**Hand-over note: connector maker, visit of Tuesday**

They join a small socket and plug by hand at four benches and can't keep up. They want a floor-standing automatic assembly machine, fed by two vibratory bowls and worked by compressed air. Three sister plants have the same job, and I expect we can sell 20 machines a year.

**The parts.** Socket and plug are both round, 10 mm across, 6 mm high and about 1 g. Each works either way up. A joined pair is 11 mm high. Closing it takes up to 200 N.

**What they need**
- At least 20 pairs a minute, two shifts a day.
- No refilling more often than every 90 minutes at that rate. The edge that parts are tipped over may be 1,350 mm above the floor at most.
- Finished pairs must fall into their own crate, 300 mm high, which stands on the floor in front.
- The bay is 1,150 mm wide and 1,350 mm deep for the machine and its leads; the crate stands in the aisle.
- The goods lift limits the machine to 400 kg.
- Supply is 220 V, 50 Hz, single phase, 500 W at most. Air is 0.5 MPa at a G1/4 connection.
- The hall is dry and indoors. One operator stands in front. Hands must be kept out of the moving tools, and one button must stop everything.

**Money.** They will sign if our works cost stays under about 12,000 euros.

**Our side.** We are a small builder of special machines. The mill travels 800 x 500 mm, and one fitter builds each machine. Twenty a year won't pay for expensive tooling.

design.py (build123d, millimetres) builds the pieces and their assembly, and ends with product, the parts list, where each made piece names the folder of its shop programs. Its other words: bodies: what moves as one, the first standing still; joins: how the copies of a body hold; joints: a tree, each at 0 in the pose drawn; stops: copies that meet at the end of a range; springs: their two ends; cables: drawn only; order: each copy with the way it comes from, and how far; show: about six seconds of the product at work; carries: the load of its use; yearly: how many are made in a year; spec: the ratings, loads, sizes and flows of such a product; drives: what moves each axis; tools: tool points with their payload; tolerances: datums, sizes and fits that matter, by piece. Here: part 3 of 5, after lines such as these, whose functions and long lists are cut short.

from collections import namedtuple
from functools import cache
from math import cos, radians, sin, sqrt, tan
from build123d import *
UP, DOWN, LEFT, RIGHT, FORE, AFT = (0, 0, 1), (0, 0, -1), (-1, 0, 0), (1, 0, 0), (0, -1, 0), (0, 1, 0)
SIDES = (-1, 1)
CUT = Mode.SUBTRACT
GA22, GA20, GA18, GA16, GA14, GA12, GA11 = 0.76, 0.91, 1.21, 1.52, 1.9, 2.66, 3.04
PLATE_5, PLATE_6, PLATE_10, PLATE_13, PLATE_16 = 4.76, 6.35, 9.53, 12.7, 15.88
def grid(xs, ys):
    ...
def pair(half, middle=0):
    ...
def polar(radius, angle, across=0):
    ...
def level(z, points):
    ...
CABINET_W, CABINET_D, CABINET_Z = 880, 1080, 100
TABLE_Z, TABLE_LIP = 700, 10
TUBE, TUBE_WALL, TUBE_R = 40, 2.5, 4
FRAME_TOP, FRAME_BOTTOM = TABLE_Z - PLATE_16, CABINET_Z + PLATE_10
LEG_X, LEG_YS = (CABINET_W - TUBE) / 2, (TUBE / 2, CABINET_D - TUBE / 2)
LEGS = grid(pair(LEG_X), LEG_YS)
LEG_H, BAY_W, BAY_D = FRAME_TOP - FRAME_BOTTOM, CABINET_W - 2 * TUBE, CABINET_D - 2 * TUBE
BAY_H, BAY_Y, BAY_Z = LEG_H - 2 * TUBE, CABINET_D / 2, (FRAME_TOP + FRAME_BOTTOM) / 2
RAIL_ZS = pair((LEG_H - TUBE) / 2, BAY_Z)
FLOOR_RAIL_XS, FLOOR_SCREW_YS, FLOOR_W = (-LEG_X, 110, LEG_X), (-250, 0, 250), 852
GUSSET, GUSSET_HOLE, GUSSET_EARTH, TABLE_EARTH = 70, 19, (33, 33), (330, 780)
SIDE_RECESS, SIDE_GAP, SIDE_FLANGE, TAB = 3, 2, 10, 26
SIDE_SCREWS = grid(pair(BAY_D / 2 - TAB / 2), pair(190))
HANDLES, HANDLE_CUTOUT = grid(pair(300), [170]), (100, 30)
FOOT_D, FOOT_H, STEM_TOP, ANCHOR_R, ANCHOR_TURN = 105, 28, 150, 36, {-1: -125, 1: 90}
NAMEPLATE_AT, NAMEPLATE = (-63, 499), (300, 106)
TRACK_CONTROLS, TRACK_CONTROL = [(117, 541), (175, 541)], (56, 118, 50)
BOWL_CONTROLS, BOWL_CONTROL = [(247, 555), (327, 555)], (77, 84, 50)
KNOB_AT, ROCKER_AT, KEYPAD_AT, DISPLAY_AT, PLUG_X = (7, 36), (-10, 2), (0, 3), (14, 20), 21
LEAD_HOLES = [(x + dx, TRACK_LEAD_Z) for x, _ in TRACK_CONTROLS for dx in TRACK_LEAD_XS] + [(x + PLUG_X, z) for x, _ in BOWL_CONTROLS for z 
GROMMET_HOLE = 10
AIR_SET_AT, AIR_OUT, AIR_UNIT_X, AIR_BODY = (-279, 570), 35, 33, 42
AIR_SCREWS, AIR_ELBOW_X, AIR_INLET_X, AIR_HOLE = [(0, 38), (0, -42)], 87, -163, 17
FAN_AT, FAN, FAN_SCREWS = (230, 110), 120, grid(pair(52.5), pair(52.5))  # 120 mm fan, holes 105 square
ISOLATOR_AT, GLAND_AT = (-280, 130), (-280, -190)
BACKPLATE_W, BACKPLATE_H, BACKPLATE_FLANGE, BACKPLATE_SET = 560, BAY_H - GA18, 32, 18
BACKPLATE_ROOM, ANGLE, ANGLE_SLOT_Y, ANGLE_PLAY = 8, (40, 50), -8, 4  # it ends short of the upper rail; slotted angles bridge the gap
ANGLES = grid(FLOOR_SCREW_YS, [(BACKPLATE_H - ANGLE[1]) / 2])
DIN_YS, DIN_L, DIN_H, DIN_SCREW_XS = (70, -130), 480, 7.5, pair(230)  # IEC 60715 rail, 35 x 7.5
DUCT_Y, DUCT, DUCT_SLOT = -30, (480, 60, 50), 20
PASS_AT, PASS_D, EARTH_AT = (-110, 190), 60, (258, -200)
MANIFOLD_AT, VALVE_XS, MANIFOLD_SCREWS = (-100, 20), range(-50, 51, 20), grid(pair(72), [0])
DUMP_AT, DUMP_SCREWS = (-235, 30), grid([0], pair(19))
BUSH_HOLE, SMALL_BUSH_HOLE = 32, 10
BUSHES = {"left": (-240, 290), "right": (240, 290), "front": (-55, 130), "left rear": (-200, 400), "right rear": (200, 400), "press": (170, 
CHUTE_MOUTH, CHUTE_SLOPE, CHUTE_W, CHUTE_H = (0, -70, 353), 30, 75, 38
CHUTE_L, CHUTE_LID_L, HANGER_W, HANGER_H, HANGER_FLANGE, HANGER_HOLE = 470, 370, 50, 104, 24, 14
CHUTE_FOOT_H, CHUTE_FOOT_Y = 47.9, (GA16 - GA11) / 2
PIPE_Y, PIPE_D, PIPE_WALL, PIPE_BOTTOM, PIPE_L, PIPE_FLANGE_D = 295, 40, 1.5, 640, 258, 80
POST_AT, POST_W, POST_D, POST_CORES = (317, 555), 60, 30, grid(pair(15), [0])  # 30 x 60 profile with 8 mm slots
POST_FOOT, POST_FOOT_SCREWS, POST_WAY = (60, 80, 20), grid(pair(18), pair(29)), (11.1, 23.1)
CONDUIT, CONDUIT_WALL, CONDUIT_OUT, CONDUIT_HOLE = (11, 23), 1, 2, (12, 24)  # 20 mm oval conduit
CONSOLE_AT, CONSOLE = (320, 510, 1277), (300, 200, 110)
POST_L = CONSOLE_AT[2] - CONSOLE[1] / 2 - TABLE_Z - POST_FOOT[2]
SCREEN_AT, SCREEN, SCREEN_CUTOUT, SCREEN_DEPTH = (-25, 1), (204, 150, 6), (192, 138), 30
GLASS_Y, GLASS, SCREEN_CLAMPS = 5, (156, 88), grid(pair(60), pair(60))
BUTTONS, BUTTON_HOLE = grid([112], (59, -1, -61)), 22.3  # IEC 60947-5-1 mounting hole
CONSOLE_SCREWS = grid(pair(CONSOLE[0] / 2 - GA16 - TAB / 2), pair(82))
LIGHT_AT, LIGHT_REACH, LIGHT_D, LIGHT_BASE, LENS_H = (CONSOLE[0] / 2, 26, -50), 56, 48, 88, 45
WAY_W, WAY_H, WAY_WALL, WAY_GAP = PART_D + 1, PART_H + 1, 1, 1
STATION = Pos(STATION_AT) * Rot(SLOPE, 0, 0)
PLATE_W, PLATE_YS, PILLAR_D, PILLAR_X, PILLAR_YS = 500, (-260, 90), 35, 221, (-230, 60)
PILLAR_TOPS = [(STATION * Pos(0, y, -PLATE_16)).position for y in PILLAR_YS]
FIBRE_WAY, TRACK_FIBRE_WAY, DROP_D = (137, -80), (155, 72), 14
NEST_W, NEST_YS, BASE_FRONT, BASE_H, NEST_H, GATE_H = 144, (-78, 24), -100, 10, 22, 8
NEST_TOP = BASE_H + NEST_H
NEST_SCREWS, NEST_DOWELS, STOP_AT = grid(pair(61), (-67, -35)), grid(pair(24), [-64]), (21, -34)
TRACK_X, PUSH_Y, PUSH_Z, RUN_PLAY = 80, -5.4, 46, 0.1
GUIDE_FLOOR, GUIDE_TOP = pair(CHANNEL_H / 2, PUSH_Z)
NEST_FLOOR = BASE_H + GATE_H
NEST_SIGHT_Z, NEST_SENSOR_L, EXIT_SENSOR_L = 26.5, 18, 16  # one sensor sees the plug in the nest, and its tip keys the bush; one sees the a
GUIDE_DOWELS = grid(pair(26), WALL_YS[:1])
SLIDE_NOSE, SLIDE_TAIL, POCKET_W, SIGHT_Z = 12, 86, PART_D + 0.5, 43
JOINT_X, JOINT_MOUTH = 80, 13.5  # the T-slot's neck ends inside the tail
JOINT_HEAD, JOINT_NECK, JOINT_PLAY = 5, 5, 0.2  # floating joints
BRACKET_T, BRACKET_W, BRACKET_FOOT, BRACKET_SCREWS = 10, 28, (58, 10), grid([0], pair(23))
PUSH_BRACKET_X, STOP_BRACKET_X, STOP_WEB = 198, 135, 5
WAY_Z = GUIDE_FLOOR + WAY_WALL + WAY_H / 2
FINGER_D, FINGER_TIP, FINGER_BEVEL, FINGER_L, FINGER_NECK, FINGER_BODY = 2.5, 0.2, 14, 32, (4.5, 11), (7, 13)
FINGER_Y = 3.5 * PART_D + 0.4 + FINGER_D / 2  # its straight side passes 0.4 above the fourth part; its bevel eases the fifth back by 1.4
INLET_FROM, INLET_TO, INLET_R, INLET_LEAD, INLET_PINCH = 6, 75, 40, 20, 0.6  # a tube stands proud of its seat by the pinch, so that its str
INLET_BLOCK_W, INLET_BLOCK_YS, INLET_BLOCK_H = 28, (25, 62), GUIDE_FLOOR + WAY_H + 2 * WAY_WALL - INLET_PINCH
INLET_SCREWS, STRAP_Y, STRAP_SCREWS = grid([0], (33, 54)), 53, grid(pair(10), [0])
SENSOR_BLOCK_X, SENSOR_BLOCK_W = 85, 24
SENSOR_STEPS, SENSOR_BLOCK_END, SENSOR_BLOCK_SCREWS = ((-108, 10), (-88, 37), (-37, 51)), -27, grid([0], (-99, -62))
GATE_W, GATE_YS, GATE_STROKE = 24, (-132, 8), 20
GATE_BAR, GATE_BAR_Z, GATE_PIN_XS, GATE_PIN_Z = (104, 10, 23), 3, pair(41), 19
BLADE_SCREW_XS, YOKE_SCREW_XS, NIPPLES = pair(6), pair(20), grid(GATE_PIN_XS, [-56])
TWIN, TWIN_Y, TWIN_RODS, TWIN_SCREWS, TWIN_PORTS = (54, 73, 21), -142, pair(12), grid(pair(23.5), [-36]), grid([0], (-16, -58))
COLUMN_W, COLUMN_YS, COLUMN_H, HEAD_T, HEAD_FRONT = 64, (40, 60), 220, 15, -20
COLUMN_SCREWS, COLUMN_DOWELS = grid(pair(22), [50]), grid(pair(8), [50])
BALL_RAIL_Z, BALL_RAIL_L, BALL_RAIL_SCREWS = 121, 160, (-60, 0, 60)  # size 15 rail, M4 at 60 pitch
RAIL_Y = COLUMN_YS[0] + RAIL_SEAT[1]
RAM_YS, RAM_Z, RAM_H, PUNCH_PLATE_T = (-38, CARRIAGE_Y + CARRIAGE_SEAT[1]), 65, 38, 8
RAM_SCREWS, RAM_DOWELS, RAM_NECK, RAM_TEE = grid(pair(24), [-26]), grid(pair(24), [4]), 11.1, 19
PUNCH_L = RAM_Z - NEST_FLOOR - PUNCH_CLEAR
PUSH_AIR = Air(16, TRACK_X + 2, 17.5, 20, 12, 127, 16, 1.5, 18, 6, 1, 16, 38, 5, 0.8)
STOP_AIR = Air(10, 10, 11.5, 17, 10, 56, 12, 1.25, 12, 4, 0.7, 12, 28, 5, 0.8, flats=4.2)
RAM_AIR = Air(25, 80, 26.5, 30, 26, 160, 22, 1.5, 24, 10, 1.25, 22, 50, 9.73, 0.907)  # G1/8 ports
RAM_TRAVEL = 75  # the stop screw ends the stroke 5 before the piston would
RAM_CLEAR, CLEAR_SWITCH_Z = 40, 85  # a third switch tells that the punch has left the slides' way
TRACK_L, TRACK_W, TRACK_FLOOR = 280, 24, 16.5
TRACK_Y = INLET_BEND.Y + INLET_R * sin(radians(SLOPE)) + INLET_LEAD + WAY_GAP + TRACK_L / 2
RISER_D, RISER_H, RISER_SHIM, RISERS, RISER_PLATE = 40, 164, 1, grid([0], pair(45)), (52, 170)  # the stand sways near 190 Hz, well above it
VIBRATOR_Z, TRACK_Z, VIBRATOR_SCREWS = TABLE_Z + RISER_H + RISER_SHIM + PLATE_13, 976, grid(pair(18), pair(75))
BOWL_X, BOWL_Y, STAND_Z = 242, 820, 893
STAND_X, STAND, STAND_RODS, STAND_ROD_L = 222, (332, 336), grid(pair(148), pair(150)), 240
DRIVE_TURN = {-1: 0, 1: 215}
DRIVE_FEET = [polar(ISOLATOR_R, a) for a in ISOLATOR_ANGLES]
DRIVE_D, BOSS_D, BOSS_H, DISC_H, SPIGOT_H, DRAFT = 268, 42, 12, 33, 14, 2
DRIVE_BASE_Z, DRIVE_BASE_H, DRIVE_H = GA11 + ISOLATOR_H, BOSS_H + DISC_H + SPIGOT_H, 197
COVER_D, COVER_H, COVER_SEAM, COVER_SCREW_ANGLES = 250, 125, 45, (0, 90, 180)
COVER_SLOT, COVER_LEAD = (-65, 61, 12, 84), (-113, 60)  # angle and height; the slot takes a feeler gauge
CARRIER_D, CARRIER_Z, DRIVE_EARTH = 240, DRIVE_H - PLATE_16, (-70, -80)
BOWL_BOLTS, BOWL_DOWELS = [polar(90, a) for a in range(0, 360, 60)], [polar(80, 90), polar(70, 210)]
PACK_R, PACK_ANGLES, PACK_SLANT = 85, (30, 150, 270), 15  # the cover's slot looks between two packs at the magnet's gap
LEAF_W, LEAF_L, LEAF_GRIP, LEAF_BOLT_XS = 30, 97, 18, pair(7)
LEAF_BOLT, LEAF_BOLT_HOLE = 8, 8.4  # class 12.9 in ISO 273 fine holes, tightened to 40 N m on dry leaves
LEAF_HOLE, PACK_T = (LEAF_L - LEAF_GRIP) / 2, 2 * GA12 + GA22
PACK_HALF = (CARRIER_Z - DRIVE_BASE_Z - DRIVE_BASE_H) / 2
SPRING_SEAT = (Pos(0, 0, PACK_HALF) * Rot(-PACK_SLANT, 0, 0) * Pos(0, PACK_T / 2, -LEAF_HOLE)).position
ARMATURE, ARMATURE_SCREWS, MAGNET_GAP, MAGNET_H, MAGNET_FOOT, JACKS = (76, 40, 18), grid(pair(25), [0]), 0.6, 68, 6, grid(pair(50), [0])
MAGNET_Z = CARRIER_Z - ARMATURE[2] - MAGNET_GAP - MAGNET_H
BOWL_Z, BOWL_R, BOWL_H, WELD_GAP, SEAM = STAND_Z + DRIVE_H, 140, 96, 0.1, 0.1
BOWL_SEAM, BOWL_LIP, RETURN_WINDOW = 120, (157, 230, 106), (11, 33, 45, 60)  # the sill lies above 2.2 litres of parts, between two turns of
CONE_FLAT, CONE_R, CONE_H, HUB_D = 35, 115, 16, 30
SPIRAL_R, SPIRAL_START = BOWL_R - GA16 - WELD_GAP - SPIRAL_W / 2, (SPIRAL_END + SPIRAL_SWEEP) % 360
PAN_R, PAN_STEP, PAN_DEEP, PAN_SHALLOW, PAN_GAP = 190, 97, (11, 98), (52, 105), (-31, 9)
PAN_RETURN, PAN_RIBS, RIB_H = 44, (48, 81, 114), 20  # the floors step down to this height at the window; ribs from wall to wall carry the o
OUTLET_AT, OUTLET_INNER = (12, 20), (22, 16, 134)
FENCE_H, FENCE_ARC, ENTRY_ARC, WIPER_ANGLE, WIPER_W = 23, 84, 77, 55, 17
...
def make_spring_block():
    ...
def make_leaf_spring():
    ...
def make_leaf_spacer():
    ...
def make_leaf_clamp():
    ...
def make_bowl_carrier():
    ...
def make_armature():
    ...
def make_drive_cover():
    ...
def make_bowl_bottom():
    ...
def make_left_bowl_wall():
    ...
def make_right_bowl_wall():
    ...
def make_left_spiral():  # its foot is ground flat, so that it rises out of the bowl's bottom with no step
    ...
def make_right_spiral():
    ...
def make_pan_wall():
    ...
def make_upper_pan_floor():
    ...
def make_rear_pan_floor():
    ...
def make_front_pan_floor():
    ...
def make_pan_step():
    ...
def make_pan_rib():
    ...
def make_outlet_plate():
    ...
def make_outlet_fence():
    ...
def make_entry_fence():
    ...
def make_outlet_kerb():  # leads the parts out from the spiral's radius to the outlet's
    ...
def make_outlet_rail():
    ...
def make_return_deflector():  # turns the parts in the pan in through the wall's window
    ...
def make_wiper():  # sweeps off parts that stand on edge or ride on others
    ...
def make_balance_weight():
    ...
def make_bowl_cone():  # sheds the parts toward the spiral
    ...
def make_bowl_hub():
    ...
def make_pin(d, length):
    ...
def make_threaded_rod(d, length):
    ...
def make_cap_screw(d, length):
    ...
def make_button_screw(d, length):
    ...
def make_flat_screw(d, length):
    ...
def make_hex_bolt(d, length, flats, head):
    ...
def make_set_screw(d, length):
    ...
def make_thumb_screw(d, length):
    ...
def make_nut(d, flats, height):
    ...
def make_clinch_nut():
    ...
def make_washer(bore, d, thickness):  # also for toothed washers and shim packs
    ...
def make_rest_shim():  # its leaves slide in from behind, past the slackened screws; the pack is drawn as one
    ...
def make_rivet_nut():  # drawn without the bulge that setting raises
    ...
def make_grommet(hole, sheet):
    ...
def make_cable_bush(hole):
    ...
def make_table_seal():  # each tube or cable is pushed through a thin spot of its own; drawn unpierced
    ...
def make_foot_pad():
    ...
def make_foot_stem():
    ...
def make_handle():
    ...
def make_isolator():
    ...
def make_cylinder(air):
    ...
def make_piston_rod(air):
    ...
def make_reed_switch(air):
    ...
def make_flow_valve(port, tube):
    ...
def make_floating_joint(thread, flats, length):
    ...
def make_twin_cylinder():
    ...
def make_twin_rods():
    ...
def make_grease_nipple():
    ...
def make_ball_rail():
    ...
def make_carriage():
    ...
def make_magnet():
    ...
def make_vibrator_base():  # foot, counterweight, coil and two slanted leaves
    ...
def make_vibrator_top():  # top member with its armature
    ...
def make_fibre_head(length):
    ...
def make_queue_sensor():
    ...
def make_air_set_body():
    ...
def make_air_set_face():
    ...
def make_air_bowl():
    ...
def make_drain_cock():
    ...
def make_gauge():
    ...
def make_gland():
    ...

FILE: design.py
@cache
def make_din_rail():
    with BuildPart() as piece:
        pad(DIN_L, 27, (0, DIN_H))
        pad(DIN_L, 35, (DIN_H - 1, DIN_H))
        pad(DIN_L, 25, (1, DIN_H), mode=CUT)
        drill(DIN_FIXINGS)
    return piece.part


@cache
def make_din_unit(width, height, depth, ways):  # a row of modules that clips over the rail's lips
    with BuildPart() as piece:
        pad(width, height, (-4, 0.6 * depth), 1)
        pad(width, 0.55 * height, (0.6 * depth, depth), 1)
        prism([(-17.6, 0), (-17.6, -1.05), (-17, -1.05), (-17.8, -4), (17.8, -4), (17, -1.05), (17.6, -1.05), (17.6, 0)], Plane.YZ, width, CUT)
        with BuildSketch(Plane.XY.offset(0.6 * depth)):
            with GridLocations(width / ways, 0.78 * height, ways, 2):
                Rectangle(4, 5)
        extrude(amount=-4, mode=CUT)
    return piece.part


@cache
def make_wiring_duct():
    with BuildPart() as piece:
        length, width, depth = DUCT
        pad(length, width, (0, depth))
        pad(length, width - 3, (1, depth), mode=CUT)
        pad(10, width, (8, depth), at=grid(range(DUCT_SLOT - length // 2, length // 2, DUCT_SLOT), [0]), mode=CUT)
        drill(DIN_FIXINGS)
    return piece.part


@cache
def make_conduit():  # lines the cables' way from under the table into the console
    with BuildPart() as piece:
        length = PLATE_16 + POST_FOOT[2] + POST_L + GA16 + PLATE_5 + 2 * CONDUIT_OUT
        oblong(*CONDUIT, length, mode=Mode.ADD)
        oblong(*(size - 2 * CONDUIT_WALL for size in CONDUIT), length)
    return piece.part


@cache
def make_cable_tag():
    with BuildPart() as piece:
        boss(5, 4)
        block((0, 4), pair(0.25), (0, 4))
        block((4, 18), pair(0.25), (0, 9))
        boss(4, 4, mode=CUT)
    return piece.part


@cache
def make_earth_lug():
    with BuildPart() as piece:
        boss(9, 1)
        block(pair(2.5), (3, 16), (0, 1))
        block(pair(2.5), (8, 16), (1, 5))
        boss(4.3, 1, mode=CUT)
    return piece.part


# ---------------------------------------------------------------- places

HERE, FRONT, FLIP = Location(), Rot(90, 0, 0), Rot(0, 180, 0)
REAR = Pos(0, CABINET_D, BAY_Z) * Rot(0, 0, 180) * FRONT
FLANKS = [Pos(s * (CABINET_W / 2 - SIDE_RECESS), BAY_Y, BAY_Z) * Rot(0, 0, 90 * s) * FRONT for s in SIDES]
FLOOR, TABLE = Pos(0, BAY_Y, FRAME_BOTTOM + TUBE), Pos(0, 0, TABLE_Z)
BACKPLATE = Pos(FLOOR_RAIL_XS[1] + BACKPLATE_SET, BAY_Y, BAY_Z + GA18 / 2) * Rot(0, 0, 90) * FRONT
CHUTE = Pos(CHUTE_MOUTH) * Rot(CHUTE_SLOPE, 0, 0)
DESK = Pos(CONSOLE_AT) * FRONT
LIGHT = DESK * Pos(LIGHT_AT) * Rot(-90, 0, 0)
AIR_SET = FRONT * Pos(AIR_SET_AT)
AIR_UNITS = [AIR_SET * Pos(x, 0, AIR_OUT) * Rot(-90, 0, 0) for x in pair(AIR_UNIT_X)]
DRIVES = [Pos(s * BOWL_X, BOWL_Y, STAND_Z) * Rot(0, 0, DRIVE_TURN[s]) for s in SIDES]
PACKS = [drive * Rot(0, 0, a) * Pos(PACK_R, 0, DRIVE_BASE_Z + DRIVE_BASE_H) * Rot(0, 0, 90 + 90 * s) for s, drive in zip(SIDES, DRIVES) for a in PACK_ANGLES]


def on(frames, *places):
    """Each place (a point or a location) in each frame."""
    return [frame * (place if isinstance(place, Location) else Pos(place)) for frame in (frames if isinstance(frames, list) else [frames]) for place in places]


def facing(at, way, x_dir=None):
    return Plane(origin=at, z_dir=way, x_dir=x_dir).location


def heads(frames, *groups, above=0):
    """Where the heads of the screws in these holes bear."""
    return on(frames, *[facing(Vector(at) + Vector(holes.way) * (holes.sunk - above), -Vector(holes.way)) for holes in groups for at in holes.at])


def in_bowls(angle, z, centre=(0, 0)):
    """A place in the left bowl, and its mirror image in the right one."""
    return [Pos(s * (BOWL_X - centre[0]), BOWL_Y + centre[1], BOWL_Z + z) * Rot(0, 0, 90 + s * (90 - angle)) for s in SIDES]


def by_side(*pairs):
    return [places[k] for k in (0, 1) for places in pairs]


def valve_places(cylinders, air, outlets):
    return [cylinder * facing(port, RIGHT, way) for cylinder, ways in zip(cylinders, outlets) for port, way in zip(ports(air), ways)]


def switch_places(cylinders, air, turns, travel):
    """Over the piston's magnet at each end of the travel."""
    withdrawn = (air.length + air.stroke) / 2
    return [cylinder * Rot(0, 0, turn) * Pos(0, 0, z) for cylinder, angles in zip(cylinders, turns) for turn, z in zip(angles, (withdrawn - travel, withdrawn))]


AT = {}  # the places of each piece's copies, left before right

AT["Leg"] = on(HERE, *level(BAY_Z, LEGS))
AT["Cross rail"] = [Pos(0, y, z) * Rot(0, 90, 0) for y in LEG_YS for z in RAIL_ZS]
AT["Top rail"] = [Pos(x, BAY_Y, RAIL_ZS[1]) * FRONT for x in pair(LEG_X)]
AT["Floor rail"] = [Pos(x, BAY_Y, RAIL_ZS[0]) * FRONT for x in FLOOR_RAIL_XS] + [Pos(FLOOR_RAIL_XS[1], BAY_Y, RAIL_ZS[1]) * Rot(-90, 0, 0)]  # the fourth holds the backplate's top
AT["Rivet nut"] = heads(AT["Floor rail"], FLOOR_RAIL_HOLES["rivet nuts"])
AT["Foot plate"] = on(HERE, *level(CABINET_Z, LEGS))
AT["Gusset"] = [Pos(x, y, FRAME_TOP - PLATE_13) * Rot(0, 0, a) for (x, y), a in zip(grid(pair(BAY_W / 2), pair(BAY_D / 2, BAY_Y)), (0, -90, 90, 180))]
AT["Panel tab"] = on(FLANKS, *level(-GA18 - PLATE_6, SIDE_SCREWS)) + on(DESK, *level(-CONSOLE[2], CONSOLE_SCREWS))
AT["Front panel"], AT["Rear panel"], AT["Side panel"] = on(FRONT, (0, BAY_Z)), [REAR], FLANKS
AT["Side screw"] = heads(FLANKS, SIDE_PANEL_HOLES["tabs"])
AT["Handle"] = on(FLANKS, *HANDLES)
AT["Foot pad"], AT["Foot stem"] = [Pos(x, y) * Rot(0, 0, ANCHOR_TURN[x / LEG_X]) for x, y in LEGS], on(HERE, *level(FOOT_H, LEGS))
AT["Foot nut"] = on(AT["Foot plate"], FLIP)
AT["Cabinet floor"], AT["Backplate"], AT["Table"] = [FLOOR], [BACKPLATE], [TABLE]
AT["Floor screw"] = heads(FLOOR, FLOOR_HOLES["sides"])
AT["Backplate angle"] = on(BACKPLATE, *level(GA14, ANGLES))
AT["Backplate screw"] = heads(BACKPLATE, BACKPLATE_FIXINGS) + heads(AT["Backplate angle"], ANGLE_FIXING)
AT["Angle screw"] = on(AT["Backplate angle"], (0, ANGLE_SLOT_Y))
AT["Table screw"] = heads(TABLE, TABLE_HOLES["frame"])
AT["Table bush"] = on(TABLE, *BUSHES.values())
AT["Table seal"] = on(AT["Table bush"], (0, 0, 1.5))
AT["Nameplate"] = on(FRONT, NAMEPLATE_AT)
AT["Nameplate screw"] = heads(AT["Nameplate"], NAMEPLATE_HOLES)
AT["Nameplate nut"] = on(AT["Nameplate screw"], Pos(0, 0, -GA20 - GA16) * FLIP)
AT["Chute"] = [CHUTE * Pos(0, CHUTE_L / 2) * FLIP]
AT["Chute lid"] = on(CHUTE, (0, CHUTE_H * tan(radians(CHUTE_SLOPE)), CHUTE_H))
AT["Chute hanger"] = [Pos(s * CHUTE_W / 2, PIPE_Y, FRAME_TOP - HANGER_H / 2) * Rot(0, 0, -90 * s) * FRONT for s in SIDES]
AT["Chute foot"] = [Pos(0, CHUTE_FOOT_Y, CHUTE_MOUTH[2] + (CHUTE_FOOT_Y - CHUTE_MOUTH[1]) * tan(radians(CHUTE_SLOPE))) * FRONT]
AT["Chute screw"] = heads(AT["Chute hanger"], HANGER_HOLES)
AT["Drop pipe"], AT["Pipe flange"] = [Pos(0, PIPE_Y, PIPE_BOTTOM)], on(TABLE, (0, PIPE_Y))
AT["Pipe screw"] = heads(AT["Pipe flange"], PIPE_FLANGE_HOLES)

AT["Post foot"] = on(TABLE, POST_AT)
AT["Post"], AT["Post conduit"] = (on(AT["Post foot"], (0, 0, z)) for z in (POST_FOOT[2], -PLATE_16 - CONDUIT_OUT))
AT["Console"], AT["Console back"] = [DESK], [DESK * Pos(0, 0, -CONSOLE[2]) * FLIP]
AT["Console pad"] = on(AT["Post"], (0, 0, POST_L + GA16))
AT["Post screw"] = heads(AT["Post foot"], POST_FOOT_HOLES["post"], POST_FOOT_HOLES["table"]) + heads(AT["Console pad"], CONSOLE_PAD_HOLES["post"])
AT["Console screw"] = heads(AT["Console back"], CONSOLE_BACK_HOLES)
AT["Screen"] = on(DESK, SCREEN_AT)
AT["Screen glass"] = on(AT["Screen"], (0, GLASS_Y, SCREEN[2] - 2))
AT["Screen clamp"] = on(AT["Screen"], *[Pos(x, y, -SCREEN_DEPTH) * Rot(0, 0, 180 * (y < 0)) * FLIP for x, y in SCREEN_CLAMPS])
AT["Screen screw"] = on(AT["Screen clamp"], (0, 0, 3))
AT["Legend holder"] = on(DESK, *BUTTONS)
AT["Start button"], AT["Selector switch"], AT["Stop button"] = ([at] for at in on(AT["Legend holder"], (0, 0, LEGEND_T)))
AT["Main switch"] = on(REAR, ISOLATOR_AT)
AT["Ring nut"] = on(AT["Legend holder"] + on(LIGHT, Rot(0, 90, 0)) + AT["Main switch"], Pos(0, 0, -GA16) * FLIP)
AT["Light base"] = [LIGHT]
AT["Green lens"], AT["Amber lens"], AT["Red lens"] = (on(LIGHT, (LIGHT_REACH, 0, LIGHT_BASE + k * LENS_H)) for k in range(3))
AT["Lens ring"] = on(LIGHT, *[(LIGHT_REACH, 0, LIGHT_BASE + k * LENS_H - LENS_RING) for k in (1, 2, 3)])

AT["Clinch nut"] = on(FRONT, *[Pos(x, y, -GA16) * FLIP for x, y in FRONT_CLINCHES]) + on(BACKPLATE, *VALVE_CLINCHES, *[Pos(x, y, -GA14) * FLIP for x, y in GEAR_CLINCHES])
AT["Panel grommet"] = on(FRONT, *LEAD_HOLES)
AT["Track controller"], AT["Bowl controller"] = on(FRONT, *TRACK_CONTROLS), on(FRONT, *BOWL_CONTROLS)
AT["Controller knob"] = on(AT["Track controller"], (*KNOB_AT, TRACK_CONTROL[2]))
AT["Rocker frame"] = on(AT["Track controller"], (*ROCKER_AT, TRACK_CONTROL[2]))
AT["Rocker"] = on(AT["Rocker frame"], (0, 0, 2))
AT["Keypad"] = on(AT["Bowl controller"], (*KEYPAD_AT, BOWL_CONTROL[2]))
AT["Display"] = on(AT["Bowl controller"], (*DISPLAY_AT, BOWL_CONTROL[2] + 1))
AT["Output plug"] = on(AT["Bowl controller"], facing((PLUG_X, -BOWL_CONTROL[1] / 2, 32), FORE))
AT["Panel screw"] = heads(AT["Track controller"], TRACK_CONTROL_FIXINGS) + heads(AT["Bowl controller"], BOWL_CONTROL_FIXINGS) + heads(AIR_SET, AIR_SET_FIXINGS)
AT["Air set body"] = [AIR_SET]
AT["Air set face"] = on(AIR_SET, *level(AIR_OUT + AIR_BODY / 2 - 1, both(AIR_UNIT_X, -2)))
AT["Gauge"] = on(AT["Air set face"][0], (0, -3, 1.5))
AT["Air bowl"] = on(AIR_UNITS, (0, 0, -34))
AT["Drain cock"] = on(AT["Air bowl"][0], (0, 0, -98))
AT["Regulator knob"], AT["Oil dome"] = ([at] for at in on(AIR_UNITS, (0, 0, 20)))
AT["Slide valve"] = on(AIR_SET, facing((AIR_INLET_X + 28, 0, AIR_OUT), RIGHT))
AT["Inlet nipple"] = on(AT["Slide valve"], FLIP)
AT["Air elbow"] = on(AIR_SET, Pos(AIR_INLET_X, 0, AIR_OUT) * Rot(25, 0, 0) * FLIP, (AIR_ELBOW_X, 0, AIR_OUT))
AT["Air grommet"] = on(AIR_SET, (AIR_ELBOW_X, 0))
AT["Fan"], AT["Gland"] = on(REAR, (*FAN_AT, -GA16)), on(REAR, GLAND_AT)
AT["Fan screw"] = heads(REAR, FAN_HOLES)
AT["Gland nut"] = on(AT["Gland"], Pos(0, 0, -GA16) * FLIP)
AT["DIN rail"], AT["Wiring duct"] = on(BACKPLATE, *grid([0], DIN_YS)), on(BACKPLATE, (0, DUCT_Y))
AT["Backplate grommet"] = on(BACKPLATE, PASS_AT)
AT["Earth lug"] = (on(BACKPLATE, EARTH_AT) + on(AT["Gusset"][3], Pos(GUSSET_EARTH) * FLIP) + on(TABLE, Pos(*TABLE_EARTH, -PLATE_16) * FLIP)
                   + on(DRIVES, (*DRIVE_EARTH, DRIVE_BASE_Z + DRIVE_BASE_H)))
AT["Gear screw"] = heads(AT["DIN rail"] + AT["Wiring duct"], DIN_FIXINGS)
AT["Earth washer"] = on(AT["Earth lug"], (0, 0, 1))
AT["Earth screw"] = on(AT["Earth washer"], (0, 0, 0.5))
AT.update({name: on(BACKPLATE, (x, DIN_YS[rail], DIN_H)) for name, (rail, x, _) in DIN_UNITS.items()})
AT["Valve manifold"], AT["Dump valve"] = (on(BACKPLATE, Pos(*at, -GA14) * FLIP) for at in (MANIFOLD_AT, DUMP_AT))
AT["Valve screw"] = heads(AT["Valve manifold"], MANIFOLD_FIXINGS) + heads(AT["Dump valve"], DUMP_FIXINGS)

AT["Front pillar"], AT["Rear pillar"] = (on(TABLE, *both(PILLAR_X, top.Y)) for top in PILLAR_TOPS)
AT["Pillar screw"] = heads(TABLE, TABLE_HOLES["pillars"])
AT["Station plate"] = AT["Nest base"] = AT["Press column"] = [STATION]
AT["Station screw"] = heads(STATION, STATION_PLATE_HOLES["pillars"])
AT["Plate bush"] = on(STATION, *both(*FIBRE_WAY), *both(*TRACK_FIBRE_WAY))
AT["Nest block"] = AT["Gate blade"] = on(STATION, (0, 0, BASE_H))
AT["Nest bush"] = on(STATION, (0, 0, NEST_FLOOR))
AT["Nest screw"] = heads(AT["Nest block"], NEST_HOLES["screws"])
AT["Nest dowel"] = on(STATION, *level(-10, NEST_DOWELS))
AT["Grease nipple"] = on(STATION, *level(NEST_TOP, NIPPLES))
AT["Stop screw"], AT["Stop nut"] = on(STATION, (*STOP_AT, RAM_Z - PUNCH_PLATE_T - 4)), on(STATION, (*STOP_AT, NEST_TOP))
AT["Pusher guide"] = on(STATION, (0, PUSH_Y, NEST_TOP))
AT["Guide dowel"] = on(AT["Pusher guide"], *level(-12, GUIDE_DOWELS))
AT["Guide cover"] = on(STATION, *[Pos(0, PUSH_Y, GUIDE_TOP) * Rot(0, 0, a) for a in (180, 0)])
AT["Guide screw"], AT["Guide cover screw"] = (heads(AT["Guide cover"], holes) for holes in GUIDE_COVER_HOLES.values())
AT["Pusher slide"] = on(STATION, Pos(-TRACK_X, PUSH_Y, PUSH_Z) * FLIP, (TRACK_X, PUSH_Y, PUSH_Z))
AT["Pusher bracket"], AT["Escapement bracket"] = on(STATION, *both(PUSH_BRACKET_X, PUSH_Y)), on(STATION, *[Pos(s * STOP_BRACKET_X, FINGER_Y) * Rot(0, 0, 90 - 90 * s) for s in SIDES])
AT["Bracket screw"] = heads(AT["Escapement bracket"] + AT["Pusher bracket"], BRACKET_FIXINGS)
AT["Pusher cylinder"] = AT["Pusher rod"] = on(STATION, *[facing((s * (PUSH_BRACKET_X + BRACKET_T / 2), PUSH_Y, PUSH_Z), (s, 0, 0), UP) for s in SIDES])
AT["Pusher nose nut"] = on(AT["Pusher cylinder"], Pos(0, 0, -BRACKET_T) * FLIP)
AT["Pusher joint"] = on(AT["Pusher slide"], facing((JOINT_X - JOINT_NECK - JOINT_HEAD - JOINT_PLAY / 2, 0, 0), RIGHT, AFT))
AT["Pusher rod nut"] = on(AT["Pusher joint"], (0, 0, PUSH_JOINT[2]))
AT["Pusher switch"] = switch_places(AT["Pusher cylinder"], PUSH_AIR, [(0, 0)] * 2, TRACK_X)
AT["Escapement cylinder"] = AT["Escapement rod"] = on(STATION, *[facing((s * (STOP_BRACKET_X + BRACKET_T / 2), FINGER_Y, WAY_Z), (s, 0, 0), UP) for s in SIDES])
AT["Escapement nose nut"] = on(AT["Escapement cylinder"], Pos(0, 0, -STOP_WEB) * FLIP)
AT["Escapement finger"] = on(STATION, *[facing((s * (TRACK_X + WAY_W / 2 + WAY_WALL + 0.5), FINGER_Y, WAY_Z), (s, 0, 0), (0, 0, -s)) for s in SIDES])
AT["Escapement rod nut"] = on(AT["Escapement finger"], (0, 0, FINGER_L))
AT["Escapement switch"] = switch_places(AT["Escapement cylinder"], STOP_AIR, [(-50 * s, -130 * s) for s in SIDES], STOP_AIR.stroke)  # staggered round the barrel for so short a stroke
AT["Inlet block"] = on(STATION, *both(TRACK_X, 0))
AT["Inlet screw"] = heads(STATION, STATION_PLATE_HOLES["inlets"])
AT["Inlet tube"], AT["Inlet strap"] = on(AT["Inlet block"], (0, INLET_FROM, WAY_Z)), on(AT["Inlet block"], (0, STRAP_Y, INLET_BLOCK_H + INLET_PINCH))
AT["Strap screw"] = heads(AT["Inlet strap"], STRAP_HOLES["screws"])
AT["Track sensor"], AT["Track sensor nut"] = on(AT["Inlet strap"], (0, 0, 9)), on(AT["Inlet strap"], Pos(0, 0, GA11) * Rot(0, 0, 30))
AT["Sensor block"] = on(STATION, *both(SENSOR_BLOCK_X, 0))
AT["Sensor block screw"] = heads(AT["Sensor block"], SENSOR_BLOCK_HOLES["toe"], SENSOR_BLOCK_HOLES["body"])
AT["Pocket sensor"] = on(STATION, *[facing((x, SENSOR_STEPS[2][0], SIGHT_Z), FORE, RIGHT) for x in pair(TRACK_X)])
AT["Nest sensor"], AT["Exit sensor"] = (on(STATION, facing((0, NEST_YS[1], z), AFT, LEFT)) for z in (NEST_SIGHT_Z, BASE_H / 2))
AT["Gate cylinder"] = AT["Gate rods"] = on(STATION, (0, TWIN_Y))
GATE_SWITCHES = on(AT["Gate cylinder"], *[(-TWIN[0] / 2, y, TWIN[2] / 2) for y in TWIN_SWITCH_YS])
AT["Gate cylinder screw"] = heads(AT["Gate cylinder"], TWIN_FIXINGS)
AT["Gate bar"] = on(STATION, (0, GATE_YS[0] + GATE_BAR[1] / 2, GATE_BAR_Z))
AT["Blade screw"], AT["Yoke screw"] = heads(AT["Gate bar"], GATE_BAR_HOLES["blade"]), heads(AT["Gate bar"], GATE_BAR_HOLES["yoke"])
AT["Gate pin"] = on(STATION, *[facing((x, GATE_YS[0], GATE_PIN_Z), AFT) for x in GATE_PIN_XS])
AT["Column screw"], AT["Column dowel"] = heads(STATION, STATION_PLATE_HOLES["column"]), on(STATION, *level(-10, COLUMN_DOWELS))
AT["Head plate"] = on(STATION, (0, 0, COLUMN_H))
AT["Head screw"] = heads(AT["Head plate"], HEAD_PLATE_HOLES["column"])
AT["Ball rail"], AT["Carriage"] = (on(STATION, Pos(0, RAIL_Y, z) * FRONT) for z in (BALL_RAIL_Z, RAM_Z + RAM_H / 2))
AT["Ball rail screw"] = heads(AT["Ball rail"], BALL_RAIL_FIXINGS)
AT["Ram"], AT["Punch plate"], AT["Punch"] = (on(STATION, (0, 0, RAM_Z - below)) for below in (0, PUNCH_PLATE_T, PUNCH_L))
AT["Carriage screw"], AT["Punch plate screw"] = heads(AT["Ram"], RAM_HOLES["carriage"]), heads(AT["Ram"], RAM_HOLES["punch plate"])
AT["Ram dowel"] = on(AT["Ram"], *level(-PUNCH_PLATE_T, RAM_DOWELS))
AT["Press cylinder"] = on(AT["Head plate"], Pos(0, 0, HEAD_T) * Rot(0, 0, 180))
AT["Press rod"] = on(AT["Press cylinder"], (0, 0, -RAM_TRAVEL))
AT["Press nose nut"] = on(AT["Head plate"], FLIP)
AT["Press joint"] = on(AT["Ram"], (0, 0, RAM_H - JOINT_NECK - JOINT_HEAD - JOINT_PLAY))
AT["Press rod nut"] = on(AT["Press joint"], (0, 0, RAM_JOINT[2]))
AT["Press switch"] = switch_places(AT["Press cylinder"], RAM_AIR, [(60, 60)], RAM_TRAVEL) + on(AT["Press cylinder"], Pos(0, 0, CLEAR_SWITCH_Z) * Rot(0, 0, -90))
AT["Cable tag"] = (on(AT["Press switch"][:2], facing((RAM_AIR.barrel / 2 + 6.5, 0, 0), RIGHT, FORE)) + on(GATE_SWITCHES, facing((-4.5, 0, 0), LEFT, FORE))
                   + [switch * facing((12, 4 * s, 0), (0, s, 0), flag) for s, flag, switch in zip((-1, 1, 1), (DOWN, UP, DOWN), AT["Pusher switch"][1:])])
AT["Press valve"] = valve_places(AT["Press cylinder"], RAM_AIR, [(FORE, DOWN)])
AT["Pusher valve"] = valve_places(AT["Pusher cylinder"], PUSH_AIR, [((0, s, 1), (0, s, -0.5)) for s in SIDES])
AT["Escapement valve"] = valve_places(AT["Escapement cylinder"], STOP_AIR, [((0, -s, 0),) * 2 for s in SIDES])
AT["Gate valve"] = on(AT["Gate cylinder"], *[Pos(x, y, TWIN[2]) * Rot(0, 0, 180) for x, y in TWIN_PORTS])

AT["Riser"] = on(TABLE, *ALL_RISERS)
AT["Riser plate"], AT["Vibrator base"], AT["Track"] = (on(HERE, *level(z, both(TRACK_X, TRACK_Y))) for z in (VIBRATOR_Z - PLATE_13, VIBRATOR_Z, TRACK_Z))
AT["Riser shim"] = on(AT["Riser"], (0, 0, RISER_H))  # leaves are added or taken out until the track lies 0.5 above the inlet
AT["Vibrator top"] = AT["Vibrator base"]
AT["Riser screw"] = heads(AT["Riser plate"], RISER_PLATE_HOLES["risers"])
AT["Vibrator screw"], AT["Track screw"] = heads(AT["Vibrator base"], VIBRATOR_FIXINGS), heads(AT["Vibrator top"], VIBRATOR_TOP_FIXINGS)
AT["Track cover"] = on(AT["Track"], (0, 0, TRACK_FLOOR + WAY_H))
AT["Track cover screw"] = heads(AT["Track cover"], TRACK_COVER_HOLES)
AT["Drop tube"] = [Pos(x, DROP_Y, DROP_Z) * Rot(0, 0, 180) for x in pair(TRACK_X)]
AT["Tube lug"] = [Pos(x, ROD_Y - ROD_CLAMP[1] / 2, ROD_CLAMP_Z) * FRONT for x in pair(TRACK_X)]
AT["Lug screw"] = heads(AT["Tube lug"], LUG_HOLES)
AT["Sensor rod"], AT["Sensor rod nut"] = (on(HERE, *level(z, both(TRACK_X + ROD_OFFSET, ROD_Y))) for z in (STAND_Z - PLATE_13, STAND_Z))
AT["Tommy bar"] = on(AT["Sensor rod"], facing((-17.5, 0, TOMMY_Z), RIGHT))
AT["Tommy screw"] = on(AT["Sensor rod"], (0, 0, ROD_L + 0.5))
AT["Tube clamp"], AT["Sensor clamp"] = ([Pos(s * (TRACK_X + ROD_OFFSET), ROD_Y, z) * Rot(0, 90 + 90 * s, 0) for s in SIDES] for z in (ROD_CLAMP_Z, EYE_CLAMP_Z))
AT["Set screw"] = heads(AT["Tube clamp"], TUBE_CLAMP_HOLES["lock"], above=12 + ROD_D / 2 - CLAMP_XS[1])
AT["Thumb screw"] = heads(AT["Sensor clamp"], SENSOR_CLAMP_HOLES["lock"], above=2)
AT["Queue sensor"] = on(HERE, *level(EYE_CLAMP_Z + EYE_CLAMP_H / 2, both(TRACK_X, ROD_Y + EYE_Y)))

STANDS = on(HERE, *level(STAND_Z - PLATE_13, both(STAND_X, BOWL_Y)))
AT["Left stand plate"], AT["Right stand plate"] = STANDS[:1], STANDS[1:]
AT["Rest shim"] = on(HERE, *level(STAND_Z, both(TRACK_X, REST_Y)))  # leaves are added or taken out until the tube's mouth lies 0.5 below the outlet
AT["Tube rest"] = on(AT["Rest shim"], (0, 0, REST_SHIM))
AT["Rest screw"] = [at for s, stand in zip(SIDES, STANDS) for at in heads(stand, STAND_PLATE_HOLES[s]["rest"])]
AT["Tube strap"] = on(AT["Tube rest"], (0, REST_STRAP_Y, REST_H + INLET_PINCH))
AT["Tube strap screw"] = heads(AT["Tube strap"], STRAP_HOLES["screws"])
AT["Stand rod"] = on(HERE, *level(FRAME_TOP + STAND_ROD_L, ALL_STAND_RODS))
AT["Stand washer"] = on(HERE, *level(STAND_Z, ALL_STAND_RODS))
AT["Stand nut"] = on(TABLE, *ALL_STAND_RODS) + on(on(STANDS, *STAND_RODS), FLIP) + on(AT["Stand washer"], (0, 0, 2.5))
AT["Isolator seat"], AT["Isolator"] = on(DRIVES, *DRIVE_FEET), on(DRIVES, *level(GA11, DRIVE_FEET))
AT["Isolator screw"] = on(AT["Isolator seat"], Pos(0, 0, -PLATE_13) * FLIP)
AT["Drive base"], AT["Drive cover"] = on(DRIVES, (0, 0, DRIVE_BASE_Z)), on(DRIVES, (0, 0, DRIVE_BASE_Z + BOSS_H + DISC_H))
AT["Drive cover screw"] = heads(AT["Drive cover"], *DRIVE_COVER_HOLES)
AT["Cover grommet"] = on(AT["Drive cover"], facing((*polar(COVER_D / 2, COVER_LEAD[0]), COVER_LEAD[1]), (*polar(1, COVER_LEAD[0]), 0)))
AT["Spring block"] = on(PACKS, HERE, Pos(0, 0, 2 * PACK_HALF) * Rot(180, 0, 0))
AT["Base block screw"], AT["Carrier block screw"] = (heads(AT["Spring block"][k::2], SPRING_BLOCK_HOLES["screws"]) for k in (0, 1))
SEATS = on(AT["Spring block"], Pos(SPRING_SEAT) * Rot(90 - PACK_SLANT, 0, 0))
AT["Leaf spring"] = on(SEATS[::2], (0, LEAF_HOLE, 0), (0, LEAF_HOLE, GA12 + GA22))
AT["Leaf spacer"], AT["Leaf clamp"] = (on(SEATS, (0, 0, z)) for z in (GA12, PACK_T))
AT["Spring bolt"] = [seat * Pos(x, 0, PACK_T + PLATE_5) for ends in zip(SEATS[::2], SEATS[1::2]) for x in LEAF_BOLT_XS for seat in ends]
AT["Jack stud"] = on(DRIVES, *level(MAGNET_Z + 20, JACKS))
AT["Jack lock nut"] = on(AT["Drive base"], *level(DRIVE_BASE_H, JACKS))
AT["Magnet"] = on(DRIVES, (0, 0, MAGNET_Z))
AT["Jack nut"] = on(on(AT["Magnet"], *JACKS), FLIP, (0, 0, MAGNET_FOOT))
AT["Bowl carrier"], AT["Armature"] = on(DRIVES, (0, 0, CARRIER_Z)), on(DRIVES, (0, 0, CARRIER_Z - ARMATURE[2]))
AT["Armature screw"] = heads(AT["Bowl carrier"], CARRIER_HOLES["armature"])
AT["Bowl dowel"] = on(DRIVES, *level(DRIVE_H - 14, BOWL_DOWELS))
AT["Bowl bottom"], AT["Bowl hub"] = on(DRIVES, (0, 0, DRIVE_H)), on(DRIVES, (0, 0, DRIVE_H + GA11))
AT["Bottom screw"] = heads(AT["Bowl bottom"], BOTTOM_HOLES["bolts"])
AT["Bowl cone"] = on(AT["Bowl hub"], Pos(0, 0, CONE_H) * FLIP)
AT["Bowl washer"] = on(AT["Bowl hub"], (0, 0, CONE_H + GA18))
AT["Bowl screw"] = on(AT["Bowl washer"], (0, 0, 1.6))
AT["Left bowl wall"], AT["Right bowl wall"] = ([Pos(x, BOWL_Y, BOWL_Z)] for x in pair(BOWL_X))
AT["Left spiral"], AT["Right spiral"] = ([at] for at in in_bowls(SPIRAL_START, GA11))
AT["Pan wall"], AT["Upper pan floor"], AT["Balance weight"] = in_bowls(0, 0), in_bowls(180, PAN_SHALLOW[0]), in_bowls(232, PAN_SHALLOW[0] - PLATE_6)
AT["Rear pan floor"], AT["Front pan floor"] = in_bowls((PAN_GAP[1] + PAN_STEP - 1) / 2, PAN_RETURN), in_bowls((PAN_GAP[0] - PAN_STEP) / 2, PAN_SHALLOW[0] + GA16)
ACROSS_PAN = Pos(BOWL_R + WELD_GAP, 0) * FRONT
AT["Pan step"] = on(by_side(*[in_bowls(a, PAN_DEEP[0]) for a in pair(PAN_STEP - 0.5)], in_bowls(PAN_GAP[1] + 0.5, PAN_RETURN + GA16)), ACROSS_PAN)  # the third is the pan's end wall
AT["Pan rib"] = on(by_side(*[in_bowls(a, BOWL_H - RIB_H) for a in PAN_RIBS]), ACROSS_PAN)
AT["Return deflector"] = [at * Pos(BOWL_R + 0.7, 0) * Rot(0, 0, -s * DEFLECTOR_SLANT) * FRONT for s, at in zip(SIDES, in_bowls(RETURN_WINDOW[0], PAN_RETURN + GA16))]
AT["Outlet rail"] = in_bowls(sum(RAIL_ANGLES) / 2, BOWL_H, OUTLET_INNER[:2])
AT["Outlet kerb"] = in_bowls(KERB_ANGLE, BOWL_H + GA16, OUTLET_INNER[:2])
AT["Outlet plate"] = [Pos(-BOWL_X, BOWL_Y, BOWL_Z + BOWL_H), Pos(BOWL_X, BOWL_Y, BOWL_Z + BOWL_H + GA16) * FLIP]
AT["Outlet fence"], AT["Entry fence"] = (in_bowls(a, BOWL_H + GA16, OUTLET_AT) for a in (FENCE_ARC / 2, FENCE_ARC + ENTRY_ARC / 2))
AT["Wiper"] = in_bowls(WIPER_ANGLE, BOWL_H + GA16 + WAY_H, OUTLET_AT)

if __name__ == "__main__":
    assembly = Compound(children=[
        *[at * make_leg() for at in AT["Leg"]],  # Leg
        *[at * make_cross_rail() for at in AT["Cross rail"]],  # Cross rail
        *[at * make_top_rail() for at in AT["Top rail"]],  # Top rail
        *[at * make_floor_rail() for at in AT["Floor rail"]],  # Floor rail
        *[at * make_foot_plate() for at in AT["Foot plate"]],  # Foot plate
        *[at * make_gusset() for at in AT["Gusset"]],  # Gusset
        *[at * make_panel_tab() for at in AT["Panel tab"]],  # Panel tab
        *[at * make_console_pad() for at in AT["Console pad"]],  # Console pad
        *[at * make_front_panel() for at in AT["Front panel"]],  # Front panel
        *[at * make_rear_panel() for at in AT["Rear panel"]],  # Rear panel
        *[at * make_side_panel() for at in AT["Side panel"]],  # Side panel
        *[at * make_console() for at in AT["Console"]],  # Console
        *[at * make_console_back() for at in AT["Console back"]],  # Console back
        *[at * make_drive_cover() for at in AT["Drive cover"]],  # Drive cover
        *[at * make_cabinet_floor() for at in AT["Cabinet floor"]],  # Cabinet floor
        *[at * make_backplate() for at in AT["Backplate"]],  # Backplate
        *[at * make_backplate_angle() for at in AT["Backplate angle"]],  # Backplate angle
        *[at * make_table() for at in AT["Table"]],  # Table
        *[at * make_station_plate() for at in AT["Station plate"]],  # Station plate
        *[at * make_left_stand_plate() for at in AT["Left stand plate"]],  # Left stand plate
        *[at * make_right_stand_plate() for at in AT["Right stand plate"]],  # Right stand plate
        *[at * make_front_pillar() for at in AT["Front pillar"]],  # Front pillar
        *[at * make_rear_pillar() for at in AT["Rear pillar"]],  # Rear pillar
        *[at * make_riser() for at in AT["Riser"]],  # Riser
        *[at * make_riser_plate() for at in AT["Riser plate"]],  # Riser plate
        *[at * make_isolator_seat() for at in AT["Isolator seat"]],  # Isolator seat
        *[at * make_leaf_clamp() for at in AT["Leaf clamp"]],  # Leaf clamp
        *[at * make_leaf_spacer() for at in AT["Leaf spacer"]],  # Leaf spacer
        *[at * make_nameplate() for at in AT["Nameplate"]],  # Nameplate
        *[at * make_chute() for at in AT["Chute"]],  # Chute
        *[at * make_chute_lid() for at in AT["Chute lid"]],  # Chute lid
        *[at * make_chute_hanger() for at in AT["Chute hanger"]],  # Chute hanger
        *[at * make_drop_pipe() for at in AT["Drop pipe"]],  # Drop pipe
        *[at * make_pipe_flange() for at in AT["Pipe flange"]],  # Pipe flange
        *[at * make_guide_cover() for at in AT["Guide cover"]],  # Guide cover
        *[at * make_inlet_strap() for at in AT["Inlet strap"]],  # Inlet strap
        *[at * make_tube_strap() for at in AT["Tube strap"]],  # Tube strap
        *[at * make_inlet_tube() for at in AT["Inlet tube"]],  # Inlet tube
        *[at * make_track_cover() for at in AT["Track cover"]],  # Track cover
        *[at * make_drop_tube() for at in AT["Drop tube"]],  # Drop tube
        *[at * make_tube_lug() for at in AT["Tube lug"]],  # Tube lug
        *[at * make_chute_foot() for at in AT["Chute foot"]],  # Chute foot
        *[at * make_entry_fence() for at in AT["Entry fence"]],  # Entry fence
        *[at * make_wiper() for at in AT["Wiper"]],  # Wiper
        *[at * make_bowl_hub() for at in AT["Bowl hub"]],  # Bowl hub
        *[at * make_post() for at in AT["Post"]],  # Post
        *[at * make_post_foot() for at in AT["Post foot"]],  # Post foot
        *[at * make_pusher_bracket() for at in AT["Pusher bracket"]],  # Pusher bracket
        *[at * make_escapement_bracket() for at in AT["Escapement bracket"]],  # Escapement bracket
        *[at * make_inlet_block() for at in AT["Inlet block"]],  # Inlet block
        *[at * make_tube_rest() for at in AT["Tube rest"]],  # Tube rest
        *[at * make_tube_clamp() for at in AT["Tube clamp"]],  # Tube clamp
        *[at * make_sensor_clamp() for at in AT["Sensor clamp"]],  # Sensor clamp
        *[at * make_bowl_carrier() for at in AT["Bowl carrier"]],  # Bowl carrier
        *[at * make_nest_base() for at in AT["Nest base"]],  # Nest base
        *[at * make_nest_block() for at in AT["Nest block"]],  # Nest block
        *[at * make_sensor_rod() for at in AT["Sensor rod"]],  # Sensor rod
        *[at * make_pusher_guide() for at in AT["Pusher guide"]],  # Pusher guide
        *[at * make_track() for at in AT["Track"]],  # Track
        *[at * make_nest_bush() for at in AT["Nest bush"]],  # Nest bush
        *[at * make_pusher_slide() for at in AT["Pusher slide"]],  # Pusher slide
        *[at * make_gate_blade() for at in AT["Gate blade"]],  # Gate blade
        *[at * make_punch() for at in AT["Punch"]],  # Punch
        *[at * make_escapement_finger() for at in AT["Escapement finger"]],  # Escapement finger
        *[at * make_gate_bar() for at in AT["Gate bar"]],  # Gate bar
        *[at * make_press_column() for at in AT["Press column"]],  # Press column
        *[at * make_head_plate() for at in AT["Head plate"]],  # Head plate
        *[at * make_ram() for at in AT["Ram"]],  # Ram
        *[at * make_punch_plate() for at in AT["Punch plate"]],  # Punch plate
        *[at * make_spring_block() for at in AT["Spring block"]],  # Spring block
        *[at * make_sensor_block() for at in AT["Sensor block"]],  # Sensor block
        *[at * make_drive_base() for at in AT["Drive base"]],  # Drive base
        *[at * make_leaf_spring() for at in AT["Leaf spring"]],  # Leaf spring
        *[at * make_bowl_bottom() for at in AT["Bowl bottom"]],  # Bowl bottom
        *[at * make_left_spiral() for at in AT["Left spiral"]],  # Left spiral
        *[at * make_right_spiral() for at in AT["Right spiral"]],  # Right spiral
        *[at * make_upper_pan_floor() for at in AT["Upper pan floor"]],  # Upper pan floor
        *[at * make_rear_pan_floor() for at in AT["Rear pan floor"]],  # Rear pan floor
        *[at * make_front_pan_floor() for at in AT["Front pan floor"]],  # Front pan floor
        *[at * make_outlet_plate() for at in AT["Outlet plate"]],  # Outlet plate
        *[at * make_outlet_fence() for at in AT["Outlet fence"]],  # Outlet fence
        *[at * make_bowl_cone() for at in AT["Bowl cone"]],  # Bowl cone
        *[at * make_outlet_kerb() for at in AT["Outlet kerb"]],  # Outlet kerb
        *[at * make_outlet_rail() for at in AT["Outlet rail"]],  # Outlet rail
        *[at * make_return_deflector() for at in AT["Return deflector"]],  # Return deflector
        *[at * make_pan_step() for at in AT["Pan step"]],  # Pan step
        *[at * make_pan_rib() for at in AT["Pan rib"]],  # Pan rib
        *[at * make_balance_weight() for at in AT["Balance weight"]],  # Balance weight
        *[at * make_left_bowl_wall() for at in AT["Left bowl wall"]],  # Left bowl wall
        *[at * make_right_bowl_wall() for at in AT["Right bowl wall"]],  # Right bowl wall
        *[at * make_pan_wall() for at in AT["Pan wall"]],  # Pan wall
        *[at * make_cap_screw(8, 25) for at in AT["Post screw"]],  # Post screw
        *[at * make_cap_screw(8, 25) for at in AT["Isolator screw"]],  # Isolator screw
        *[at * make_cap_screw(8, 30) for at in AT["Pillar screw"]],  # Pillar screw
        *[at * make_cap_screw(8, 30) for at in AT["Column screw"]],  # Column screw
        *[at * make_cap_screw(8, 20) for at in AT["Head screw"]],  # Head screw
        *[at * make_cap_screw(8, 35) for at in AT["Bowl screw"]],  # Bowl screw
        *[at * make_cap_screw(6, 35) for at in AT["Nest screw"]],  # Nest screw
        *[at * make_cap_screw(6, 30) for at in AT["Base block screw"]],  # Base block screw
        *[at * make_cap_screw(6, 30) for at in AT["Carrier block screw"]],  # Carrier block screw
        *[at * make_cap_screw(6, 16) for at in AT["Riser screw"]],  # Riser screw
        *[at * make_cap_screw(LEAF_BOLT, 20) for at in AT["Spring bolt"]],  # Spring bolt
        *[at * make_cap_screw(6, 20) for at in AT["Vibrator screw"]],  # Vibrator screw
        *[at * make_cap_screw(6, 20) for at in AT["Armature screw"]],  # Armature screw
        *[at * make_cap_screw(5, 20) for at in AT["Bracket screw"]],  # Bracket screw
        *[at * make_cap_screw(5, 20) for at in AT["Sensor block screw"]],  # Sensor block screw
        *[at * make_cap_screw(5, 25) for at in AT["Inlet screw"]],  # Inlet screw
        *[at * make_cap_screw(5, 25) for at in AT["Rest screw"]],  # Rest screw
        *[at * make_cap_screw(5, 35) for at in AT["Punch plate screw"]],  # Punch plate screw
        *[at * make_cap_screw(5, 16) for at in AT["Track screw"]],  # Track screw
        *[at * make_cap_screw(5, 12) for at in AT["Chute screw"]],  # Chute screw
        *[at * make_cap_screw(5, 12) for at in AT["Pipe screw"]],  # Pipe screw
        *[at * make_cap_screw(4, 30) for at in AT["Guide screw"]],  # Guide screw
        *[at * make_cap_screw(4, 30) for at in AT["Gate cylinder screw"]],  # Gate cylinder screw
        *[at * make_cap_screw(4, 30) for at in AT["Valve screw"]],  # Valve screw
        *[at * make_cap_screw(4, 35) for at in AT["Carriage screw"]],  # Carriage screw
        *[at * make_cap_screw(4, 16) for at in AT["Blade screw"]],  # Blade screw
        *[at * make_cap_screw(4, 16) for at in AT["Ball rail screw"]],  # Ball rail screw
        *[at * make_cap_screw(4, 12) for at in AT["Yoke screw"]],  # Yoke screw
        *[at * make_cap_screw(4, 12) for at in AT["Lug screw"]],  # Lug screw
        *[at * make_cap_screw(4, 10) for at in AT["Guide cover screw"]],  # Guide cover screw
        *[at * make_cap_screw(4, 10) for at in AT["Screen screw"]],  # Screen screw
        *[at * make_cap_screw(4, 8) for at in AT["Panel screw"]],  # Panel screw
        *[at * make_cap_screw(4, 8) for at in AT["Angle screw"]],  # Angle screw
        *[at * make_cap_screw(4, 6) for at in AT["Tommy screw"]],  # Tommy screw
        *[at * make_cap_screw(4, 8) for at in AT["Drive cover screw"]],  # Drive cover screw
        *[at * make_cap_screw(3, 10) for at in AT["Strap screw"]],  # Strap screw
        *[at * make_cap_screw(3, 10) for at in AT["Tube strap screw"]],  # Tube strap screw
        *[at * make_flat_screw(10, 30) for at in AT["Table screw"]],  # Table screw
        *[at * make_flat_screw(8, 30) for at in AT["Station screw"]],  # Station screw
        *[at * make_button_screw(5, 8) for at in AT["Side screw"]],  # Side screw
        *[at * make_button_screw(6, 16) for at in AT["Bottom screw"]],  # Bottom screw
        *[at * make_button_screw(5, 8) for at in AT["Console screw"]],  # Console screw
        *[at * make_button_screw(5, 16) for at in AT["Floor screw"]],  # Floor screw
        *[at * make_button_screw(5, 16) for at in AT["Backplate screw"]],  # Backplate screw
        *[at * make_button_screw(4, 10) for at in AT["Fan screw"]],  # Fan screw
        *[at * make_button_screw(4, 6) for at in AT["Gear screw"]],  # Gear screw
        *[at * make_button_screw(4, 8) for at in AT["Earth screw"]],  # Earth screw
        *[at * make_button_screw(3, 6) for at in AT["Nameplate screw"]],  # Nameplate screw
        *[at * make_button_screw(3, 6) for at in AT["Track cover screw"]],  # Track cover screw
        *[at * make_nut(16, 24, 14.8) for at in AT["Foot nut"]],  # Foot nut
        *[at * make_nut(12, 18, 10.8) for at in AT["Stand nut"]],  # Stand nut
        *[at * make_nut(8, 13, 6.8) for at in AT["Jack nut"]],  # Jack nut
        *[at * make_nut(8, 13, 4) for at in AT["Jack lock nut"]],  # Jack lock nut
        *[at * make_nut(12, 18, 10.8) for at in AT["Sensor rod nut"]],  # Sensor rod nut
        *[at * make_nut(6, 10, 5.2) for at in AT["Stop nut"]],  # Stop nut
        *[at * make_nut(3, 5.5, 2.4) for at in AT["Nameplate nut"]],  # Nameplate nut
        *[at * make_nut(6, 10, 3) for at in AT["Pusher rod nut"]],  # Pusher rod nut
        *[at * make_nut(4, 7, 2) for at in AT["Escapement rod nut"]],  # Escapement rod nut
        *[at * make_nut(10, 16, 5) for at in AT["Press rod nut"]],  # Press rod nut
        *[at * make_nut(16, 24, 8) for at in AT["Pusher nose nut"]],  # Pusher nose nut
        *[at * make_nut(12, 18, 6) for at in AT["Escapement nose nut"]],  # Escapement nose nut

        *[at * make_nut(22, 30, 8) for at in AT["Press nose nut"]],  # Press nose nut
        *[at * make_nut(22, 27, 6) for at in AT["Ring nut"]],  # Ring nut
        *[at * make_nut(16, 22, 5) for at in AT["Gland nut"]],  # Gland nut
        *[at * make_washer(13, 24, 2.5) for at in AT["Stand washer"]],  # Stand washer
        *[at * make_washer(4.3, 8, 0.5) for at in AT["Earth washer"]],  # Earth washer
        *[at * make_washer(6.4, RISER_D - 1, RISER_SHIM) for at in AT["Riser shim"]],  # Riser shim
        *[at * make_rest_shim() for at in AT["Rest shim"]],  # Rest shim
        *[at * make_washer(8.4, 16, 1.6) for at in AT["Bowl washer"]],  # Bowl washer
        *[at * make_threaded_rod(12, STAND_ROD_L) for at in AT["Stand rod"]],  # Stand rod
        *[at * make_threaded_rod(8, 45) for at in AT["Jack stud"]],  # Jack stud
        *[at * make_hex_bolt(6, 30, 10, 4) for at in AT["Stop screw"]],  # Stop screw
        *[at * make_set_screw(5, 12) for at in AT["Set screw"]],  # Set screw
        *[at * make_thumb_screw(4, 8) for at in AT["Thumb screw"]],  # Thumb screw
        *[at * make_pin(6, 40) for at in AT["Nest dowel"]],  # Nest dowel
        *[at * make_pin(6, 20) for at in AT["Column dowel"]],  # Column dowel
        *[at * make_pin(6, 20) for at in AT["Bowl dowel"]],  # Bowl dowel
        *[at * make_pin(5, 24) for at in AT["Guide dowel"]],  # Guide dowel
        *[at * make_pin(5, 16) for at in AT["Ram dowel"]],  # Ram dowel
        *[at * make_pin(8, 70) for at in AT["Gate pin"]],  # Gate pin
        *[at * make_pin(5, 35) for at in AT["Tommy bar"]],  # Tommy bar
        *[at * make_clinch_nut() for at in AT["Clinch nut"]],  # Clinch nut
        *[at * make_rivet_nut() for at in AT["Rivet nut"]],  # Rivet nut
        *[at * make_gland() for at in AT["Gland"]],  # Gland
        *[at * make_grommet(GROMMET_HOLE, GA16) for at in AT["Panel grommet"]],  # Panel grommet
        *[at * make_grommet(GROMMET_HOLE, GA16) for at in AT["Cover grommet"]],  # Cover grommet
        *[at * make_grommet(AIR_HOLE, GA16) for at in AT["Air grommet"]],  # Air grommet
        *[at * make_grommet(PASS_D, GA14) for at in AT["Backplate grommet"]],  # Backplate grommet
        *[at * make_cable_bush(BUSH_HOLE) for at in AT["Table bush"]],  # Table bush
        *[at * make_table_seal() for at in AT["Table seal"]],  # Table seal
        *[at * make_cable_bush(SMALL_BUSH_HOLE) for at in AT["Plate bush"]],  # Plate bush
        *[at * make_conduit() for at in AT["Post conduit"]],  # Post conduit
        *[at * make_cable_tag() for at in AT["Cable tag"]],  # Cable tag
        *[at * make_handle() for at in AT["Handle"]],  # Handle
        *[at * make_foot_pad() for at in AT["Foot pad"]],  # Foot pad
        *[at * make_foot_stem() for at in AT["Foot stem"]],  # Foot stem
        *[at * make_isolator() for at in AT["Isolator"]],  # Isolator
        *[at * make_cylinder(PUSH_AIR) for at in AT["Pusher cylinder"]],  # Pusher cylinder
        *[at * make_piston_rod(PUSH_AIR) for at in AT["Pusher rod"]],  # Pusher rod
        *[at * make_reed_switch(PUSH_AIR) for at in AT["Pusher switch"]],  # Pusher switch
        *[at * make_cylinder(STOP_AIR) for at in AT["Escapement cylinder"]],  # Escapement cylinder
        *[at * make_piston_rod(STOP_AIR) for at in AT["Escapement rod"]],  # Escapement rod
        *[at * make_reed_switch(STOP_AIR) for at in AT["Escapement switch"]],  # Escapement switch
        *[at * make_cylinder(RAM_AIR) for at in AT["Press cylinder"]],  # Press cylinder
        *[at * make_piston_rod(RAM_AIR) for at in AT["Press rod"]],  # Press rod
        *[at * make_reed_switch(RAM_AIR) for at in AT["Press switch"]],  # Press switch
        *[at * make_twin_cylinder() for at in AT["Gate cylinder"]],  # Gate cylinder
        *[at * make_twin_rods() for at in AT["Gate rods"]],  # Gate rods
        *[at * make_flow_valve(5, 4) for at in AT["Pusher valve"]],  # Pusher valve
        *[at * make_flow_valve(5, 4) for at in AT["Escapement valve"]],  # Escapement valve
        *[at * make_flow_valve(5, 4) for at in AT["Gate valve"]],  # Gate valve
        *[at * make_flow_valve(RAM_AIR.port, 6) for at in AT["Press valve"]],  # Press valve
        *[at * make_floating_joint(*PUSH_JOINT) for at in AT["Pusher joint"]],  # Pusher joint
        *[at * make_floating_joint(*RAM_JOINT) for at in AT["Press joint"]],  # Press joint
        *[at * make_grease_nipple() for at in AT["Grease nipple"]],  # Grease nipple
        *[at * make_ball_rail() for at in AT["Ball rail"]],  # Ball rail
        *[at * make_carriage() for at in AT["Carriage"]],  # Carriage
        *[at * make_magnet() for at in AT["Magnet"]],  # Magnet
        *[at * make_armature() for at in AT["Armature"]],  # Armature
        *[at * make_vibrator_base() for at in AT["Vibrator base"]],  # Vibrator base
        *[at * make_vibrator_top() for at in AT["Vibrator top"]],  # Vibrator top
        *[at * make_fibre_head(20) for at in AT["Pocket sensor"]],  # Pocket sensor
        *[at * make_fibre_head(NEST_SENSOR_L) for at in AT["Nest sensor"]],  # Nest sensor
        *[at * make_fibre_head(EXIT_SENSOR_L) for at in AT["Exit sensor"]],  # Exit sensor
        *[at * make_fibre_head(9) for at in AT["Track sensor"]],  # Track sensor
        *[at * make_nut(4, 7, 2) for at in AT["Track sensor nut"]],  # Track sensor nut
        *[at * make_queue_sensor() for at in AT["Queue sensor"]],  # Queue sensor
        *[at * make_air_set_body() for at in AT["Air set body"]],  # Air set body
        *[at * make_air_set_face() for at in AT["Air set face"]],  # Air set face
        *[at * make_gauge() for at in AT["Gauge"]],  # Gauge
        *[at * make_air_bowl() for at in AT["Air bowl"]],  # Air bowl
        *[at * make_drain_cock() for at in AT["Drain cock"]],  # Drain cock
